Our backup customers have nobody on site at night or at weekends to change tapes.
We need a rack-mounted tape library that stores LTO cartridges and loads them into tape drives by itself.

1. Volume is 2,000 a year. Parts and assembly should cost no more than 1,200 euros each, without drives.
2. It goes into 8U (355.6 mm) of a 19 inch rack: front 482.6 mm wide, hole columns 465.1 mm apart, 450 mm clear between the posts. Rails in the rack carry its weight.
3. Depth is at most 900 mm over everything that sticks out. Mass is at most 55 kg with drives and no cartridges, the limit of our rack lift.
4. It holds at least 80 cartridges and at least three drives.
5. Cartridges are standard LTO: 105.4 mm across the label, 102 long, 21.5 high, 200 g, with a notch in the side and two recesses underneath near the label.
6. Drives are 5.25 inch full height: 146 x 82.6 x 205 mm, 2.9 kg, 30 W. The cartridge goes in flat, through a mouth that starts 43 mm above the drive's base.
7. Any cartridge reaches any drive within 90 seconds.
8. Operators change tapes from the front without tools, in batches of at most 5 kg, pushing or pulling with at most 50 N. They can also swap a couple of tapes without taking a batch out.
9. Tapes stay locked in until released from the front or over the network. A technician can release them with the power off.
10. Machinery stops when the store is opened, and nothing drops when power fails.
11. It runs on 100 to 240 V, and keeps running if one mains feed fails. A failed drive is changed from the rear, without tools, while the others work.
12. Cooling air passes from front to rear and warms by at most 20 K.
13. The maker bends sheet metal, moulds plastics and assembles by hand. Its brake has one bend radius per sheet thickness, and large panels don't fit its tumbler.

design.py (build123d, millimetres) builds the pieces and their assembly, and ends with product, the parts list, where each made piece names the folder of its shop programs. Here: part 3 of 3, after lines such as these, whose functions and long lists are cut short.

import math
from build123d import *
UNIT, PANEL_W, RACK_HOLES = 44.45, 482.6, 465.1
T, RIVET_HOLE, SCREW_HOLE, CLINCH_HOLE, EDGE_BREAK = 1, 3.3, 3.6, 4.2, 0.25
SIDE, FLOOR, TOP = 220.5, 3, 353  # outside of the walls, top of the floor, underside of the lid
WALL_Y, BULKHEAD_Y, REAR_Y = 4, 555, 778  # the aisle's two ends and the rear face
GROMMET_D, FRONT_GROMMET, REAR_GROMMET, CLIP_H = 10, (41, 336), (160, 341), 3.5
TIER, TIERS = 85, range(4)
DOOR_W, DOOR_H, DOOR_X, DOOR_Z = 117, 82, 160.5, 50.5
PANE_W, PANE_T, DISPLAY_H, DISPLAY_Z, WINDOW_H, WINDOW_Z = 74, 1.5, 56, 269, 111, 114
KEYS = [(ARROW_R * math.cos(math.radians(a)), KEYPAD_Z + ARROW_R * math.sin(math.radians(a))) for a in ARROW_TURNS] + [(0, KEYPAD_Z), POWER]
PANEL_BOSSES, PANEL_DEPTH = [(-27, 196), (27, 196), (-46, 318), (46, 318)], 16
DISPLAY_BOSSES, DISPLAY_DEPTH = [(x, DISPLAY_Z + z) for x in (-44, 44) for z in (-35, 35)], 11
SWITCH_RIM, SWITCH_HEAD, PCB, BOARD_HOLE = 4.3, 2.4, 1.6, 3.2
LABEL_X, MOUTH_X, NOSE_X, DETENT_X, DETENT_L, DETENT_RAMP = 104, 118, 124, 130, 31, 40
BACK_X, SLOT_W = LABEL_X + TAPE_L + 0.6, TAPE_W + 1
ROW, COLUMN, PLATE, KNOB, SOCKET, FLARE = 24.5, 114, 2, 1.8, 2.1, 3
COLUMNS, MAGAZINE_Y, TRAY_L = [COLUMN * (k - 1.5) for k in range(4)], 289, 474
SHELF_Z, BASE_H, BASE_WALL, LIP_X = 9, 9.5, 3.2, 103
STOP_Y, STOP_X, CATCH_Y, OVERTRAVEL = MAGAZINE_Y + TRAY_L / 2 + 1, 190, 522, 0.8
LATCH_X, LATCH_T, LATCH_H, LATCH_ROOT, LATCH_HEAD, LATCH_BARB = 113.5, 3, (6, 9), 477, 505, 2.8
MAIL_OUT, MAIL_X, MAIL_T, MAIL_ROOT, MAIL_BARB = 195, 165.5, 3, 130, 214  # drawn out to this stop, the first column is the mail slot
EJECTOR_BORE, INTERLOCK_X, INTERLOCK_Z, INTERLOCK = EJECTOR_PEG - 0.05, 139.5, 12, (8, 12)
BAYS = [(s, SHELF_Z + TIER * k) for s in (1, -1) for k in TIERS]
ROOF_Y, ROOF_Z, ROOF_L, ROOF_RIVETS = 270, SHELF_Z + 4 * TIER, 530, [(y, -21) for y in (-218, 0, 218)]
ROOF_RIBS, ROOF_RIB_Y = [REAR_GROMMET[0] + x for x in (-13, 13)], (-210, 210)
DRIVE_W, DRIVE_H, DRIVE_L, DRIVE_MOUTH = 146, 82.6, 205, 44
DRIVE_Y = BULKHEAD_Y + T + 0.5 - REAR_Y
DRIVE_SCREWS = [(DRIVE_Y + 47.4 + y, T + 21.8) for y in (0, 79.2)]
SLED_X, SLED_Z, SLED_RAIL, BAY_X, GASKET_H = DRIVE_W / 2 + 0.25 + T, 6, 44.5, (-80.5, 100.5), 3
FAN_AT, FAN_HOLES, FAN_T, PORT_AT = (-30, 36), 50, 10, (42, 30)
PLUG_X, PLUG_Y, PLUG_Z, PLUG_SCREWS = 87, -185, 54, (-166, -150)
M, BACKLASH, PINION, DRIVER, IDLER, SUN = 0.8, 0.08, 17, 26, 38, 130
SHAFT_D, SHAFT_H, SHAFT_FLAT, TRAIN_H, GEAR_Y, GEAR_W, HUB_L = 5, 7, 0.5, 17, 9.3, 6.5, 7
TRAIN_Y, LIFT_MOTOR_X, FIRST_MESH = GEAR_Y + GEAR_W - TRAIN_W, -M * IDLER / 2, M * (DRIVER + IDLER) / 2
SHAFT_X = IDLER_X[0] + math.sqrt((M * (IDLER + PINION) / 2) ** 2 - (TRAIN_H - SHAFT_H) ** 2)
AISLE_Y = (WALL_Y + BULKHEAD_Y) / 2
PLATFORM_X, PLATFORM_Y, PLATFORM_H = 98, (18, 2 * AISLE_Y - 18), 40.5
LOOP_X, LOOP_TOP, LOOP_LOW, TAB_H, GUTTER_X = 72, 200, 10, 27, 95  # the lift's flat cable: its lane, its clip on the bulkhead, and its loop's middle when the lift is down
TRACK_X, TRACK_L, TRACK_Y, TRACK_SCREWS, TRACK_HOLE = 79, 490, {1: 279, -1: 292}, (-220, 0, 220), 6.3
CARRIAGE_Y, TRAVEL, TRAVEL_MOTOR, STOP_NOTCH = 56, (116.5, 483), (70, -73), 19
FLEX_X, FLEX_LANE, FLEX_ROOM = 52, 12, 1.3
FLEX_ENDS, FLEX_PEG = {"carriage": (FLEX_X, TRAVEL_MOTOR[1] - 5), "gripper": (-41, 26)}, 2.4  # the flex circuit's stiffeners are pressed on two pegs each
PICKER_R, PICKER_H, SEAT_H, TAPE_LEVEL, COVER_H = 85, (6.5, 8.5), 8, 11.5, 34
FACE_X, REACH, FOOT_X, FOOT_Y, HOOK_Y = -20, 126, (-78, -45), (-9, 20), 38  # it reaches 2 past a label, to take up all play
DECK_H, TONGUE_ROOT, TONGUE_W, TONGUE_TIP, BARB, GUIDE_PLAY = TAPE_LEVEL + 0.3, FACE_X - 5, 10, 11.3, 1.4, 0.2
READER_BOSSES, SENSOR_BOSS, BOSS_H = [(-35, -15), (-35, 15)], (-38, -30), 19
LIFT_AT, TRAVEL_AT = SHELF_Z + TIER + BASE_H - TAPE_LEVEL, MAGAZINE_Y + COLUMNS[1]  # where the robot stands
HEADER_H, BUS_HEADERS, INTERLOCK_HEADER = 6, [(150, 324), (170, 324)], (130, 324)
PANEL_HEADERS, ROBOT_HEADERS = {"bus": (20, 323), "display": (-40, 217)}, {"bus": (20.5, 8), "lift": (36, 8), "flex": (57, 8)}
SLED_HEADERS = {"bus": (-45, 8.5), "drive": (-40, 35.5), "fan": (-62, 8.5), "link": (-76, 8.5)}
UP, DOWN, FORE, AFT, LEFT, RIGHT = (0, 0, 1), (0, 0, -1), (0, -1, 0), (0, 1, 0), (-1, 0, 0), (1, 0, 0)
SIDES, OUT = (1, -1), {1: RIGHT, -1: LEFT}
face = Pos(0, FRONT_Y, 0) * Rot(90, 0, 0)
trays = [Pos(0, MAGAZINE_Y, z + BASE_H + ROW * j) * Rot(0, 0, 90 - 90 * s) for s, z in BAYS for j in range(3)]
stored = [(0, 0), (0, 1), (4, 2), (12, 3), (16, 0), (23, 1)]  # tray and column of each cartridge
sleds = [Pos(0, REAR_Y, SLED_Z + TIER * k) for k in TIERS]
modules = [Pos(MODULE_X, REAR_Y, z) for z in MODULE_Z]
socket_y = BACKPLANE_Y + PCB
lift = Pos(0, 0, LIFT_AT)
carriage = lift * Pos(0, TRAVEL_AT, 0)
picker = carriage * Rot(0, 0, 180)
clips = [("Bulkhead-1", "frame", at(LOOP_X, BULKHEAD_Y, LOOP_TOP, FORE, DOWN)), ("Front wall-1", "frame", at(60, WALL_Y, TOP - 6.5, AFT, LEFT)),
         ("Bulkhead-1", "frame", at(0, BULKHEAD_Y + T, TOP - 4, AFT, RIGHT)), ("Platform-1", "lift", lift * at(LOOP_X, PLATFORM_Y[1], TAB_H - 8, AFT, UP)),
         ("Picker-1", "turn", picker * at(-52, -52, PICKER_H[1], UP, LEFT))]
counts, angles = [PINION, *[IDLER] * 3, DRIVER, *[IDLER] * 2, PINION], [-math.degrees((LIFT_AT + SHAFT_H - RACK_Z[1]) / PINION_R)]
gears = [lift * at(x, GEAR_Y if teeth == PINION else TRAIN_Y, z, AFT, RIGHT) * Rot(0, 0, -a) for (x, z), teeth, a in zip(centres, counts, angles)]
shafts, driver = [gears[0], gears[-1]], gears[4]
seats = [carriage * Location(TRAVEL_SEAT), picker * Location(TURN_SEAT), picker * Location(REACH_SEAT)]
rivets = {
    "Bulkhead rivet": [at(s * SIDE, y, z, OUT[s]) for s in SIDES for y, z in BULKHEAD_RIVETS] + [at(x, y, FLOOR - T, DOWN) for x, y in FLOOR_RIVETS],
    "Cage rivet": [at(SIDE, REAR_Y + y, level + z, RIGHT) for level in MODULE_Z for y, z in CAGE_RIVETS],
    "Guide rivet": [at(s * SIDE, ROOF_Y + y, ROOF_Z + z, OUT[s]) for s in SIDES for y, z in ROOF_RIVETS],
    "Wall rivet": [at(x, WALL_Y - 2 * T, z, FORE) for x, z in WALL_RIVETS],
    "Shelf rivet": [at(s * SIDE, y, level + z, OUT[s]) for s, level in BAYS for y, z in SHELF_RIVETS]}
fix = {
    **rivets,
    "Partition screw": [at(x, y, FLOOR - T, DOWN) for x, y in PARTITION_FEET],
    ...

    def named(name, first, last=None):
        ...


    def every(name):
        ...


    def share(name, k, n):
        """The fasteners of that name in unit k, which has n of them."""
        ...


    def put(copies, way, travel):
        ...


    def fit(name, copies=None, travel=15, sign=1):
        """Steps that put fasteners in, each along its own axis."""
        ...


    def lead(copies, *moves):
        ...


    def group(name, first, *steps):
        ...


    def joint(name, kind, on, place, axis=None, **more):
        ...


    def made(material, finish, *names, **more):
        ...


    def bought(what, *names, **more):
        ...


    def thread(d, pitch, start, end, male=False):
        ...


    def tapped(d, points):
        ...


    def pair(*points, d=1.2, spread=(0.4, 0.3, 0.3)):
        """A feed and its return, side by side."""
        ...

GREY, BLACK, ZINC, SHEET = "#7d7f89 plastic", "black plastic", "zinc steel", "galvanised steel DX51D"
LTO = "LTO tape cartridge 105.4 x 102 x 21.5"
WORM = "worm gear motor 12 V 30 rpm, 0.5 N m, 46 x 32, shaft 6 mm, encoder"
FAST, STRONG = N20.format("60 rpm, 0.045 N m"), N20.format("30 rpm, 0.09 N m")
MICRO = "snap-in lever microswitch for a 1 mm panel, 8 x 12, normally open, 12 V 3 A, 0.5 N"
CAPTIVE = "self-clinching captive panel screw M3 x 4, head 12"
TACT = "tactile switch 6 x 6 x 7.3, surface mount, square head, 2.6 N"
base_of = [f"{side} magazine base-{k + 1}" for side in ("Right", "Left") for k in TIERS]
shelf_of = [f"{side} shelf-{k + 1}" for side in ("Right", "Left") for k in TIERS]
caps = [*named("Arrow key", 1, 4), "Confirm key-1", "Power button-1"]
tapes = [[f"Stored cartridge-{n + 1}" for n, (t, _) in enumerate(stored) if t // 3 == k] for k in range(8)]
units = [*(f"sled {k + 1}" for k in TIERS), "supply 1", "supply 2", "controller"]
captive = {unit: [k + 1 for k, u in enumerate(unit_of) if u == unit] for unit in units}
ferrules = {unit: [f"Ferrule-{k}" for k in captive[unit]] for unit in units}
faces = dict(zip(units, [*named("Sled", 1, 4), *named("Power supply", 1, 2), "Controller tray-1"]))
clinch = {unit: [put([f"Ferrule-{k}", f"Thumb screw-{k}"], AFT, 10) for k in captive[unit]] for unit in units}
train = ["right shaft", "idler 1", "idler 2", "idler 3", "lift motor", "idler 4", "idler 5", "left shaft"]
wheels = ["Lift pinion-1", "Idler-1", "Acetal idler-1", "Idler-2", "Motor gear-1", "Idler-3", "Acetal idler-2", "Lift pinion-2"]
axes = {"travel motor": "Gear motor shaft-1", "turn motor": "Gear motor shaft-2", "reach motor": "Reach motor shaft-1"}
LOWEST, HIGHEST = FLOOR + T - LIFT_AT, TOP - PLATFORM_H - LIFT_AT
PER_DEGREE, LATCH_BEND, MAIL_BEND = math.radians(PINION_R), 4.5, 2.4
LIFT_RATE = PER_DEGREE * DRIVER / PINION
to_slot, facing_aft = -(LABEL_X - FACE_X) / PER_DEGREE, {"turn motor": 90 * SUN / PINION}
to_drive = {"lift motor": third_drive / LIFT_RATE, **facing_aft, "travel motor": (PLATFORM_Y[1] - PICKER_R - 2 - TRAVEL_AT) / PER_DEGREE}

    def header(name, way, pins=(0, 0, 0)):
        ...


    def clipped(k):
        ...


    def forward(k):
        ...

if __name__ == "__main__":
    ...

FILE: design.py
    def on_sled(k, name, way):
        (y, z), feed = SLED_HEADERS[name], {"bus": 4, "drive": 4, "fan": -1, "link": 0}[name]  # where 12 V and ground lie on each header
        return units[k], sleds[k] * Pos(SLED_X - T + 5 + PCB + HEADER_H, y + feed, z), way

    # The lift's flat cable comes down the bulkhead to a clip, and hangs from there in a loop that rolls behind the platform at half its speed.
    # From the platform's clip it passes over the tab, and is bonded to the deck beside the right shaft
    fixed, moving, loop_z = BULKHEAD_Y - CLIP_H / 2, PLATFORM_Y[1] + CLIP_H / 2, LOOP_LOW - LOWEST / 2
    to_lift = [("frame", (REAR_GROMMET[0] - 8, fixed - 4, TOP - 8), LEFT), ("frame", (LOOP_X + 8, fixed, TOP - 7), LEFT), ("frame", (LOOP_X, fixed, TOP - 15), DOWN), clipped(0),
               ("frame", (LOOP_X, fixed, loop_z), DOWN), ("frame", (LOOP_X, (fixed + moving) / 2, loop_z - (fixed - moving) / 2), FORE), ("frame", (LOOP_X, moving, loop_z), UP), clipped(3),
               *[("lift", lift * Pos(place), way) for place, way in (
                   ((LOOP_X + 4, PLATFORM_Y[1] - T / 2, TAB_H + 3), RIGHT), ((TRACK_X + 4, PLATFORM_Y[1] - 3.5, 18), DOWN), ((SHAFT_X - 2, PLATFORM_Y[1] - 9, 1.5), RIGHT),
                   *[((GUTTER_X, y, 1.5), FORE) for y in (PLATFORM_Y[1] - 18, 36)], ((GUTTER_X - 10, 27, 1.5), LEFT), ((ROBOT_HEADERS["bus"][0] + 10, 29, 1.5), LEFT), ((ROBOT_HEADERS["bus"][0], 36, 4), UP))]]
    to_panel = [("frame", (REAR_GROMMET[0], y, TOP - 2), FORE) for y in (ROOF_Y + ROOF_L / 2 + 2, ROOF_Y + ROOF_RIB_Y[0] - 8)]

    # One flex circuit of 18 ways feeds the carriage, picker and gripper. It is bonded to the deck and rolls in a loop before the carriage,
    # winds onto the picker's tail wall, is bonded to the picker's floor and rolls again behind the gripper
    to_carriage = [header("flex", DOWN), ("lift", lift * Pos(FLEX_X, 36, 0.6), AFT), ("travel", carriage * Pos(*FLEX_ENDS["carriage"], 4), AFT)]
    to_picker = [*to_carriage, ("travel", carriage * Pos(FLEX_X, -68, 13), AFT), ("turn", picker * Pos(-30, 64, 15), RIGHT),
                 *[("turn", picker * Rot(0, 0, a) * Pos(PICKER_R + 1, 0, 15), Vector(0, 1).rotate(Axis.Z, a + 180)) for a in (140, 160, 180, 200, 220)], clipped(4)]
    to_gripper = [*to_picker, ("turn", picker * Pos(-76, -20, 14), FORE), ("turn", picker * Pos(-68, 29, 11), LEFT), ("reach", picker * Pos(*FLEX_ENDS["gripper"], DECK_H + 3.5), LEFT)]
    switches = [(s * INTERLOCK_X, BULKHEAD_Y + 10, z + INTERLOCK_Z) for s, z in BAYS]
    top, foot = ([("frame", Pos(place) * Pos(0, 0, s * INTERLOCK[1] / 2), UP) for place in switches] for s in (1, -1))
    looms = [
        pair(*forward(0), *to_lift, header("bus", FORE)),
        pair(*forward(1), *to_panel, ("frame", (104, 22, TOP - 1.5), FORE), ("frame", (90, 7, TOP - 1.5), LEFT), clipped(1),
             ("frame", (FRONT_GROMMET[0], WALL_Y, FRONT_GROMMET[1]), FORE), ("frame", (30, -12, 334), LEFT), ("frame", face * Pos(*PANEL_HEADERS["bus"], HEADER_H - PANEL_DEPTH), AFT)),
        pair(("frame", face * Pos(*PANEL_HEADERS["display"], HEADER_H - PANEL_DEPTH), FORE), ("frame", face * Pos(PANEL_HEADERS["display"][0], DISPLAY_Z - 37.5, -DISPLAY_DEPTH - 0.8), UP)),
        # The eight interlock switches lie in series in the lift's feed
        *[pair(top[k], foot[k + 1]) for k in range(8) if k % 4 < 3],
        pair(top[7], ("frame", (-90, BULKHEAD_Y + 4, TOP - 1.5), RIGHT), clipped(2), ("frame", (110, BULKHEAD_Y + 4, TOP - 1.5), RIGHT), top[3][:2] + (DOWN,)),
        pair(top[3], ("frame", (INTERLOCK_HEADER[0], socket_y, 340), AFT), ("frame", (INTERLOCK_HEADER[0], socket_y + HEADER_H, INTERLOCK_HEADER[1]), FORE)),
        pair(header("lift", AFT, (3, 0, -1.2)), ("lift", lift * Pos(LIFT_MOTOR_X - 40, 48, TRAIN_H + 10), LEFT),  # on the first two of its staggered pins
             ("lift", lift * Pos(LIFT_MOTOR_X - 67, PLATFORM_Y[0] + 23.5, TRAIN_H), FORE), spread=(0.6, 0.3, -0.8)),
        pair(*to_carriage, ("travel", seats[0] * Pos(0, -5, -26.5), RIGHT), d=0.5),
        pair(*to_picker, ("turn", seats[1] * Pos(6, 0, -26.5), FORE), d=0.5),
        *[pair(*to_gripper, ("reach", place, DOWN), d=0.5) for place in (seats[2] * Pos(0, 5, -26.5), picker * Pos(-40, 5, 27), picker * Pos(FACE_X - 6, SENSOR_BOSS[1], BOSS_H + 4))],
        *[pair((units[k], place * Pos(PLUG_X, PLUG_Y + 12, PLUG_Z), AFT), (units[k], place * Pos(PLUG_X + 4, -14, SLED_RAIL), DOWN), on_sled(k, "bus", LEFT)) for k, place in enumerate(sleds)],
        *[pair(on_sled(k, name, RIGHT), (units[k], place * Pos(PLUG_X + 4, SLED_HEADERS[name][0] + 12, end[2]), AFT), (units[k], place * Pos(SLED_X + 6, -10, end[2]), LEFT),
               (units[k], place * Pos(end), way)) for k, place in enumerate(sleds) for name, end, way in (
            ("drive", (66, DRIVE_Y + DRIVE_L, 38), FORE), ("link", (66, DRIVE_Y + DRIVE_L, 20), FORE), ("fan", (FAN_AT[0] + 30, -FAN_T / 2, 14), LEFT))]]

    product = {
        "name": "8U rackmount tape library", "yearly": 2000,
        "pieces": {
            **made(SHEET, ZINC, "Chassis", "Lid", "Front wall", "Bulkhead", "Rear panel", "Partition", "Module cage", "Controller cage", "Right shelf", "Left shelf", "Top guide",
                   "Sled", "Controller tray", "Platform", "Picker cover"),
            **made("steel DC01", "#7d7f89 paint", "Right ear", "Left ear"),
            **made("PC-ABS V0", GREY, "Bezel", set=True), **made("PC-ABS V0", GREY, "Magazine front"),
            **made("PC-ABS V0", BLACK, "Right magazine base", "Left magazine base", "Slot tray"),
            **made("PC-ABS", "#25262e plastic", "Arrow key", "Confirm key"), **made("PC-ABS", "#a4a5ab plastic", "Power button"),
            **made("PC", "#14141c plastic", "Window"), **made("PC", "#0c0a0e plastic", "Display lens"), **made("PC", "clear", "Light pipe"),
            **made("PBT-GF30", BLACK, "Travel rack", "Picker"), **made("PA6", BLACK, "Idler", "Lift pinion", "Motor pinion"),
            **made("acetal (POM)", "white plastic", "Lift rack", "Carriage", "Motor gear", "Acetal idler", "Gripper"),
            **made("stainless steel 303", "stainless steel", "Lift shaft"), **made("spring steel", "steel", "Ejector spring", flexible=True),
            **made("FR4", "green", "Panel board", "Robot board", "Backplane", "Controller board", "Sled board"),
            **bought(LTO, "Stored cartridge", material="PC", finish="#27425e plastic", grams=200, prop=True),
            **bought(LTO, "Cartridge", material="PC", finish="#27425e plastic", grams=200),
            **bought("LTO tape drive, 5.25 inch full height, 5 V and 12 V, 30 W, RS-422 library port", "Tape drive", material="steel", finish=ZINC, grams=2900,
                     threads=tapped(3, [((s * DRIVE_W / 2, y, z), (s * (DRIVE_W / 2 - 6), y, z)) for s in SIDES for y, z in DRIVE_SCREWS])),
            **bought("hot-swap power supply 100-240 V to 12 V 300 W, 185 x 73.5 x 40, with fuse, C14 inlet and blower", "Power supply", material="steel", finish=ZINC, grams=750),
            **bought("axial fan 60 x 60 x 10, 12 V 1.8 W, 28 m3/h, with tacho lead", "Fan", material="PBT", finish=BLACK, grams=28),
            **bought("self-adhesive conductive foam EMI gasket 180 x 10, 4.5 high, squeezed to 3", "Gasket", material="foam", finish="grey rubber", grams=1),
            **bought(MICRO, "Interlock switch", material="PA6", finish=BLACK, grams=2),
            **bought(MICRO, "Interlock lever", material="stainless spring steel 301", finish="stainless steel", grams=0.1, flexible=True),
            **bought("toothed lock washer DIN 6797 M4, 8 x 0.5", "Earth washer", material="spring steel", finish=ZINC, grams=0.1),
            **bought("blind-mate plug, 8 ways, 5 A, float 1", "Drive plug", material="PBT", finish=BLACK, grams=7),
            **bought("blind-mate board socket, 8 ways, 5 A", "Drive socket", material="PBT", finish=BLACK, grams=4),
            **bought("card edge socket 2 x 25, 2.54 pitch", "Supply socket", material="PBT", finish=BLACK, grams=12),
            **bought("card edge socket 2 x 10, 2.54 pitch", "Controller socket", material="PBT", finish=BLACK, grams=6),
            **bought("graphic LCD module 3.5 inch, SPI, 3.3 V 0.3 W, 93 x 75", "Display", material="glass", finish="black", grams=70),
            **bought(TACT, "Switch body", material="PA6", finish=BLACK, grams=0.25), **bought(TACT, "Switch button", material="POM", finish=BLACK, grams=0.05),
            **bought(WORM, "Lift motor", material="zinc alloy", finish="zinc alloy", grams=155, threads=tapped(3, [((x, y, 0), (x, y, -5)) for x in (-25, 8) for y in (-9, 9)])),
            **bought(WORM, "Lift motor shaft", material="steel", finish="steel", grams=8),
            **{name: {"bought": what, "material": "steel", "finish": ZINC, "grams": 11, "threads": [thread(1.6, 0.35, (x, 0, 0), (x, 0, -2)) for x in (-4.5, 4.5)]}
               for name, what in (("Gear motor", FAST), ("Reach motor", STRONG))},
            **bought(FAST, "Gear motor shaft", material="steel", finish="steel", grams=0.5), **bought(STRONG, "Reach motor shaft", material="steel", finish="steel", grams=0.5),
            **bought("barcode scan engine 3.3 V 0.3 W", "Barcode reader", material="PC", finish=BLACK, grams=6),
            **bought("reflective optical sensor 3.3 V", "Cartridge sensor", material="PC", finish=BLACK, grams=1),
            **bought("flanged plain bush 5 x 7 x 5, flange 11, plastic", "Shaft bush", material="filled PA6", finish="dark grey plastic", grams=0.2),
            **bought("rubber grommet for a 10 mm hole, 10 x 7, 1 mm panel", "Grommet", material="rubber", finish="black rubber", grams=0.65, flexible=True),
            **bought("self-adhesive cable clip 12 x 8 x 3.5", "Cable clip", material="PA6", finish=BLACK, grams=0.15),
            **bought("push-on retaining washer for a 6 mm shaft, 15 x 1.3", "Gear retainer", material="spring steel", finish="blackened steel", grams=0.4),
            **bought("blind rivet ISO 15979 3.2 x 6, steel, dome head", *rivets, material="mild steel", finish=ZINC, grams=0.6, set=True),
            **bought(CAPTIVE, "Ferrule", material="steel", finish=ZINC, grams=1.1),
            **bought(CAPTIVE, "Thumb screw", material="stainless steel 303", finish="stainless steel", grams=3, threads=[thread(3, 0.5, (0, 0, -T), (0, 0, -4), True)]),
            **bought("thread-forming pan head screw 3 x 80, for plastics", "Stack screw", material="steel", finish=ZINC, grams=4.6, threads=[thread(3, -1.1, (0, 0, -60), (0, 0, -80), True)]),
            **bought("countersunk screw ISO 7046 M1.6 x 3", "Motor screw", material="steel", finish=ZINC, grams=0.05, threads=[thread(1.6, 0.35, (0, 0, -0.7), (0, 0, -3), True)]),
            **bought("flanged button head screw ISO 7380-2 M3 x 4", "Track screw", material="steel", finish=ZINC, grams=0.5, threads=[thread(3, 0.5, (0, 0, 0), (0, 0, -4), True)]),
            **bought("thread-forming fan screw 5 x 10", "Fan screw", material="steel", finish=ZINC, grams=1.7, threads=[thread(5, -1.8, (0, 0, 0), (0, 0, -10), True)]),
            **bought("large or penny washer ISO7093 M3, 9 x 0.8, zinc steel", "Pivot washer", material="steel", finish=ZINC, grams=0.35),

            # Every machine screw of the robot and its racks is bought with a nylon locking patch, which these names leave out
            **bought("ISO7380 M4x5", "Ear screw", "Earth screw"), **bought("INSERT M3x4", "Pivot insert"), **bought("ISO7380 M3x4", "Wall screw"),
            **bought("ISO7380 M3x5", "Partition screw", "Rear screw", "Lid screw", "Drive screw", "Lift motor screw", "Pivot screw"),
            **bought("ISO7380 M3x6", "Rack screw", "Backplane screw", "Plug screw", "Controller screw", "Idler screw", "Robot board screw", "Sled board screw"),
            **bought("TAPPING 2.9x9.5", "Bezel screw", "Panel screw", "Front screw", "Cover screw"),
            **bought("TAPPING 2.2x6.5", "Display screw", "Reader screw"),
            **bought("STANDOFF M3x20", "Backplane post"), **bought("STANDOFF M3x8", "Idler post"), **bought("STANDOFF M4x5", "Ejector peg"),
            **bought("STANDOFF M3x5", "Controller post", "Robot board post", "Sled board post")},
        "bodies": {
            "frame": ["Chassis-1"],
            "lift": ["Platform-1", "Lift motor-1", "Robot board-1", "Cable clip-4", *named("Travel rack", 1, 2),
                     *(c for name in ("Idler post", "Idler screw", "Lift motor screw", "Robot board post", "Robot board screw", "Shaft bush", "Track screw") for c in every(name))],
            "lift motor": ["Lift motor shaft-1", "Motor gear-1", "Gear retainer-1"],
            **{name: [wheel] for name, wheel in zip(train, wheels) if "idler" in name},
            **{f"{side} shaft": [f"Lift shaft-{k}", f"Lift pinion-{k}", f"Lift pinion-{k + 2}"] for k, side in ((1, "right"), (2, "left"))},
            "travel": ["Carriage-1", "Gear motor-1", *share("Motor screw", 0, 2)],
            "turn": ["Picker-1", "Picker cover-1", "Pivot insert-1", "Pivot washer-1", "Pivot screw-1", "Gear motor-2", "Cable clip-5", *share("Motor screw", 1, 2), *every("Cover screw")],
            "reach": ["Gripper-1", "Barcode reader-1", "Cartridge sensor-1", "Reach motor-1", *share("Motor screw", 2, 2), *every("Reader screw")],
            "cartridge": ["Cartridge-1"],
            **{name: [copy, f"Motor pinion-{k + 1}"] for k, (name, copy) in enumerate(axes.items())},
            **{f"key {k + 1}": [f"Switch button-{k + 1}", cap] for k, cap in enumerate(caps)},
            **{f"magazine {k + 1}": [base_of[k], f"Magazine front-{k + 1}", *named("Slot tray", 3 * k + 1, 3 * k + 3), *share("Front screw", k, 4), *share("Stack screw", k, 4), *tapes[k]] for k in range(8)},
            **{units[k]: [*(f"{name}-{k + 1}" for name in ("Sled", "Tape drive", "Fan", "Drive plug", "Sled board")), f"Gasket-{k + 2}", *share("Drive screw", k, 4), *ferrules[units[k]],
                          *(c for name, n in (("Fan screw", 2), ("Plug screw", 2), ("Sled board post", 3), ("Sled board screw", 3)) for c in share(name, k, n))] for k in TIERS},
            **{unit: [faces[unit], *ferrules[unit]] for unit in units[4:6]},
            "controller": ["Controller tray-1", "Controller board-1", *every("Controller post"), *every("Controller screw"), *ferrules["controller"]],
            **{f"screw {k + 1}": [copy] for k, copy in enumerate(every("Thumb screw"))}},
        "joins": [
            ["Bezel-1", "Window-1", "stake"], ["Bezel-1", "Display lens-1", "stake"], *[[copy, "Lift motor shaft-1", "press"] for copy in ("Motor gear-1", "Gear retainer-1")],
            ["Pivot insert-1", "Picker-1", "press"],  # it is set with heat
            *[[host, f"Cable clip-{k + 1}", "glue"] for k, (host, _, _) in enumerate(clips)],
            *[[host, f"Gasket-{k + 1}", "glue"] for k, host in enumerate(["Chassis-1", *named("Sled", 1, 4)])],
            *[join for k in range(1, 9) for join in ([f"Ejector spring-{k}", f"Ejector peg-{k}", "press"], [f"Interlock switch-{k}", "Bulkhead-1", "snap"],
                                                       [f"Interlock lever-{k}", f"Interlock switch-{k}", "press"])],
            *[[copy, f"Sled-{k + 1}", "press"] for k in TIERS for copy in share("Sled board post", k, 3)],
            *[[copy, faces[unit], "press"] for unit in units for copy in ferrules[unit]],  # ferrules and posts are clinched
            *[[copy, "Bezel-1", "press"] for copy in named("Light pipe", 1, 4)],
            *[[cap, f"Switch button-{k + 1}", "press"] for k, cap in enumerate(caps)],
            *[[copy, "Panel board-1", "solder"] for copy in named("Switch body", 1, 6)],
            *[[copy, "Backplane-1", "solder"] for copy in (*named("Drive socket", 1, 4), *named("Supply socket", 1, 2), "Controller socket-1")],
            *[[copy, host, "press"] for name, host in (("Backplane post", "Bulkhead-1"), ("Ejector peg", "Bulkhead-1"), ("Controller post", "Controller tray-1"), ("Idler post", "Platform-1"),
                                                       ("Robot board post", "Platform-1"), ("Shaft bush", "Platform-1")) for copy in every(name)],
            *[[f"Lift pinion-{k + 1}", f"Lift shaft-{k % 2 + 1}", "press"] for k in range(4)],
            *[[f"Motor pinion-{k + 1}", copy, "press"] for k, copy in enumerate(axes.values())],
            *[[f"Stored cartridge-{n + 1}", f"Slot tray-{t + 1}", "snap"] for n, (t, _) in enumerate(stored)]],
        "joints": [
            joint("lift", "slide", "frame", lift * Pos(0, AISLE_Y), range=[LOWEST, HIGHEST], holds_by=["Lift motor shaft-1", "Lift motor-1"]),
            joint("lift motor", "hinge", "lift", driver, range=[LOWEST / LIFT_RATE, HIGHEST / LIFT_RATE]),
            *[joint(name, "hinge", "lift", place) for name, place in zip(train, gears) if name != "lift motor"],
            joint("travel", "slide", "lift", carriage, AFT, range=[y - TRAVEL_AT for y in TRAVEL]),
            joint("turn", "hinge", "travel", carriage, DOWN, range=[0, 180]),
            joint("reach", "slide", "turn", picker, LEFT, range=[0, REACH], after=facing_aft),
            joint("cartridge", "slide", "turn", picker, LEFT, range=[0, REACH + 0.5], comes_out=True, after=facing_aft),
            joint("travel motor", "hinge", "travel", seats[0], range=[(y - TRAVEL_AT) / PER_DEGREE for y in TRAVEL]),
            joint("turn motor", "hinge", "turn", seats[1], range=[0, 180 * SUN / PINION]),
            joint("reach motor", "hinge", "reach", seats[2], range=[-REACH / PER_DEGREE, 0], after=facing_aft),  # at a slot, the cartridge bottoms first
            *[joint(f"key {k + 1}", "slide", "frame", face * Pos(x, z), AFT, range=[0, 0.25]) for k, (x, z) in enumerate(KEYS)],
            *[joint(f"magazine {k + 1}", "slide", "frame", Pos(s * DOOR_X, 0, z), FORE, range=[-OVERTRAVEL, 545], comes_out=True,
                    after={f"latch {k + 1}": LATCH_BEND, f"mail stop {k + 1}": MAIL_BEND}) for k, (s, z) in enumerate(BAYS)],
            *[joint(unit, "slide", "frame", place, AFT, range=[0, 225], comes_out=True, after={f"screw {k}": 2520 for k in captive[unit]}) for unit, place in zip(units, sleds + modules)],
            # A thumb screw comes out of the rear panel's thread, and then leaves with its unit, captive in its ferrule
            *[joint(f"screw {k + 1}", "screw", "frame", place, pitch=0.5, range=[0, 2520], comes_out=True) for k, place in enumerate(fix["Thumb screw"])]],
        "limbs": [
            *[{"name": f"latch {k + 1}", "of": base_of[k], "box": [[min(s * 108, s * (MOUTH_X - 0.5)), LATCH_ROOT + 0.5, -1], [max(s * 108, s * (MOUTH_X - 0.5)), STOP_Y + 12, BASE_H]],
               "at": [s * (LATCH_X + LATCH_T / 2), LATCH_ROOT, 3], "axis": [0, 0, -s], "range": [0, LATCH_BEND]} for k, (s, _) in enumerate(BAYS)],
            *[{"name": f"mail stop {k + 1}", "of": base_of[k], "box": [[s * (MAIL_X + 1) - 5, MAIL_ROOT + 0.5, 0], [s * (MAIL_X + 1) + 5, MAIL_BARB + 11, BASE_H]],
               "at": [s * (MAIL_X + MAIL_T / 2), MAIL_ROOT, 4], "axis": [0, 0, -s], "range": [0, MAIL_BEND]} for k, (s, _) in enumerate(BAYS)],
            {"name": "detent", "of": "Slot tray-16", "box": [[NOSE_X + 0.5, COLUMNS[2] + SLOT_W / 2 - 3, 7], [DETENT_X + DETENT_L - 0.5, COLUMNS[2] + SLOT_W / 2 + PLATE + 1, ROW + 1]],
             "at": list((trays[15] * Pos(DETENT_X + DETENT_L, COLUMNS[2] + (SLOT_W + PLATE) / 2, 16)).position), "axis": [0, 0, -1], "range": [0, 4.5]}],
        "stops": [
            {"joint": "lift", "at": LOWEST, "between": ["Platform-1", "Chassis-1"]}, {"joint": "lift", "at": HIGHEST, "between": ["Platform-1", "Lid-1"]},
            *[{"joint": "travel", "at": y - TRAVEL_AT, "between": ["Carriage-1", "Platform-1"]} for y in TRAVEL],
            *[{"joint": "turn", "at": a, "between": ["Picker-1", "Carriage-1"]} for a in (0, 180)],
            *[{"joint": "reach", "at": x, "between": ["Gripper-1", "Picker-1"]} for x in (0, REACH)],
            *[{"joint": f"magazine {k + 1}", "at": -OVERTRAVEL, "between": [base_of[k], shelf_of[k]]} for k in range(8)]],
        "couples": [
            *[{"follows": train[a], "drive": train[b], "ratio": -counts[b] / counts[a], "between": [wheels[a], wheels[b]]}
              for a, b in ((3, 4), (2, 3), (1, 2), (0, 1), (5, 4), (6, 5), (7, 6))],
            {"follows": "lift", "drive": "left shaft", "ratio": -PER_DEGREE, "between": ["Lift rack-2", "Lift pinion-2"]},
            {"follows": "travel", "drive": "travel motor", "ratio": PER_DEGREE, "between": ["Travel rack-1", "Motor pinion-1"]},
            {"follows": "turn", "drive": "turn motor", "ratio": PINION / SUN, "between": ["Carriage-1", "Motor pinion-2"]},
            {"follows": "reach", "drive": "reach motor", "ratio": -PER_DEGREE, "between": ["Picker-1", "Motor pinion-3"]}],
        "followers": [
            {"joint": "cartridge", "between": ["Cartridge-1", "Gripper-1"], "pushed": True},
            {"joint": "detent", "between": ["detent", "Cartridge-1"], "toward": -1}],
        "order": [
            group("bulkhead", "Bulkhead-1", *fit("Backplane post", travel=25, sign=-1), *fit("Ejector peg", sign=-1), put(named("Ejector spring", 1, 8), FORE, 6),
                  *[put([f"Interlock switch-{k}", f"Interlock lever-{k}"], FORE, 15) for k in range(1, 9)], put(["Grommet-2", "Cable clip-3"], AFT, 6), put("Cable clip-1", FORE, 6)),
            group("front wall", "Front wall-1", put(["Grommet-1", "Cable clip-2"], AFT, 6)),
            group("backplane", "Backplane-1", put([*named("Drive socket", 1, 4), *named("Supply socket", 1, 2), "Controller socket-1"], AFT, 10)),
            group("panel", "Panel board-1", *[put([f"Switch body-{k}", f"Switch button-{k}"], FORE, 10) for k in range(1, 7)], put(caps[:4], FORE, 10), put(caps[4:], FORE, 10)),
            group("bezel", "Bezel-1", put(["Window-1", "Display lens-1", *named("Light pipe", 1, 4)], AFT, 30), put("Display-1", AFT, 30), *fit("Display screw"),
                  put("@panel", AFT, 30), *fit("Panel screw")),
            group("gripper", "Gripper-1", put(["Reach motor-1", "Reach motor shaft-1"], FORE, 15), *fit("Motor screw", share("Motor screw", 2, 2)), put("Motor pinion-3", AFT, 8),
                  put(["Barcode reader-1", "Cartridge sensor-1"], UP, 25), *fit("Reader screw")),
            group("picker", "Picker-1", put("Pivot insert-1", DOWN, 8), put(["Gear motor-2", "Gear motor shaft-2"], UP, 35), *fit("Motor screw", share("Motor screw", 1, 2)),
                  put("Motor pinion-2", DOWN, 8), put("Cable clip-5", UP, 30), put("@gripper", UP, 35)),
            group("carriage", "Carriage-1", put(["Gear motor-1", "Gear motor shaft-1"], UP, 15), *fit("Motor screw", share("Motor screw", 0, 2)), put("Motor pinion-1", DOWN, 10),
                  put("@picker", UP, 45), put("Pivot washer-1", DOWN, 8), put("Pivot screw-1", DOWN, 10), put("Cartridge-1", UP, 35), put("Picker cover-1", UP, 12), *fit("Cover screw"),
                  put("Travel rack-1", RIGHT, 15), put("Travel rack-2", LEFT, 15)),
            group("robot", "Platform-1", *fit("Idler post", sign=-1), *fit("Robot board post", sign=-1), *fit("Shaft bush"),
                  lead(["Lift motor-1", "Lift motor shaft-1"], (0, 14.5, 0), (0, 0, 45)), *fit("Lift motor screw"), put("Cable clip-4", AFT, 6), put("Robot board-1", AFT, 8), *fit("Robot board screw"),
                  put("@carriage", UP, 45), *fit("Track screw"), put(named("Lift shaft", 1, 2), FORE, 540),
                  put(named("Lift pinion", 1, 2), FORE, 12), put(named("Lift pinion", 3, 4), AFT, 12), *[put(wheel, FORE, 15) for wheel in (*wheels[1:7], "Gear retainer-1")], *fit("Idler screw")),
            *[group(f"magazine {k + 1}", base_of[k], put(f"Magazine front-{k + 1}", FORE, 10), *fit("Front screw", share("Front screw", k, 4)),
                    *[put(copy, UP, 80) for copy in named("Slot tray", 3 * k + 1, 3 * k + 3)], *fit("Stack screw", share("Stack screw", k, 4), 85),
                    *([put(tapes[k], OUT[-s], 110)] if tapes[k] else [])) for k, (s, _) in enumerate(BAYS)],
            *[group(units[k], f"Sled-{k + 1}", *clinch[units[k]], *fit("Sled board post", share("Sled board post", k, 3), sign=-1), put(f"Fan-{k + 1}", FORE, 230), *fit("Fan screw", share("Fan screw", k, 2)),
                    put(f"Tape drive-{k + 1}", FORE, 215), *fit("Drive screw", share("Drive screw", k, 4)), put(f"Sled board-{k + 1}", RIGHT, 25), *fit("Sled board screw", share("Sled board screw", k, 3)),
                    put([f"Drive plug-{k + 1}", f"Gasket-{k + 2}"], UP, 10), *fit("Plug screw", share("Plug screw", k, 2))) for k in TIERS],
            *[group(unit, faces[unit], *clinch[unit]) for unit in units[4:6]],
            group("controller", "Controller tray-1", *fit("Controller post", sign=-1), *clinch["controller"], put("Controller board-1", RIGHT, 40), *fit("Controller screw")),
            {"put": ["Chassis-1"]}, put("@bulkhead", UP, 355), *fit("Bulkhead rivet"), put("@backplane", AFT, 210), *fit("Backplane screw"),
            put([*named("Module cage", 1, 2), "Controller cage-1"], AFT, 190), *fit("Cage rivet"), put(named("Partition", 1, 2), AFT, 230), *fit("Partition screw"),
            put("Rear panel-1", AFT, 25), *fit("Rear screw"), put("Earth washer-1", AFT, 5), *fit("Earth screw"), put("Gasket-1", AFT, 15),
            put(named("Top guide", 1, 2), UP, 35), *fit("Guide rivet"), put("@front wall", UP, 355), *fit("Wall rivet"), *fit("Wall screw"),
            put(named("Lift rack", 1, 2), AFT, 25), put(named("Lift rack", 3, 4), FORE, 25), *fit("Rack screw"), put("@bezel", FORE, 15), *fit("Bezel screw"),
            put(shelf_of, FORE, 565), *fit("Shelf rivet"),
            put("@robot", UP, 275),  # set on the top ends of the four racks, which time it, it winds itself down
            put("Lid-1", UP, 25), *fit("Lid screw"),
            put("Right ear-1", RIGHT, 10), put("Left ear-1", LEFT, 10), *fit("Ear screw"),
            *[put(f"@{unit}", AFT, 230) for unit in units],
            *[put(f"@magazine {k + 1}", FORE, 550) for k in range(8)]],
        "show": [
            {"move": {"key 5": 0.25}, "seconds": 0.2}, {"move": {"key 5": 0}, "seconds": 0.2}, {"light": True, "seconds": 0.3},
            {"move": {"reach motor": to_slot}, "seconds": 0.6}, {"move": {"reach motor": 0}, "seconds": 0.6},
            {"move": to_drive, "seconds": 1.5}, {"move": {"reach motor": -107 / PER_DEGREE}, "seconds": 0.6},
            {"move": {"latch 3": LATCH_BEND}, "seconds": 0.1}, {"move": {"magazine 3": MAIL_OUT}, "seconds": 0.8}, {"move": {"magazine 3": 0}, "seconds": 0.8},
            {"move": {"latch 3": 0}, "seconds": 0.1}],
        "cables": [wire for loom in looms for wire in loom],
        "carries": [{"on": base_of, "newtons": 96 * 2}],
        "stands": True,  # on its embossed feet; in service it lies on the rack's rails, screwed by its ears
        "spec": {
            "size": [PANEL_W, 808, TOP + T], "grams": 46300, "volts": 230, "watts": 180,
            "work": [{"drive": "lift motor", "by": "motor", "out": "lift", "travel": 304, "newtons": 2, "rated": 500},
                     {"drive": "travel motor", "by": "motor", "out": "travel", "travel": 3 * COLUMN, "newtons": 1, "rated": 45},
                     {"drive": "reach motor", "by": "motor", "out": "reach", "travel": REACH, "newtons": 5.6, "rated": 90}],  # past a detent, at a friction of 0.3
            "loads": [{"joint": "magazine 1", "newtons": 150}],
            "mates": [["Right ear-1", "rack 19 8U"], ["Power supply-1", "C14"], ["Sled-1", "fan 60 seat"]],
            "swap": {"pull": [0, -1, 0], "grip": "Magazine front-1", "release": "latch 1", "tools": False},  # on command, the picker frees the latch
            "air": {"in": [0, -1, 0], "watts": 160, "rise": 15}},
    }
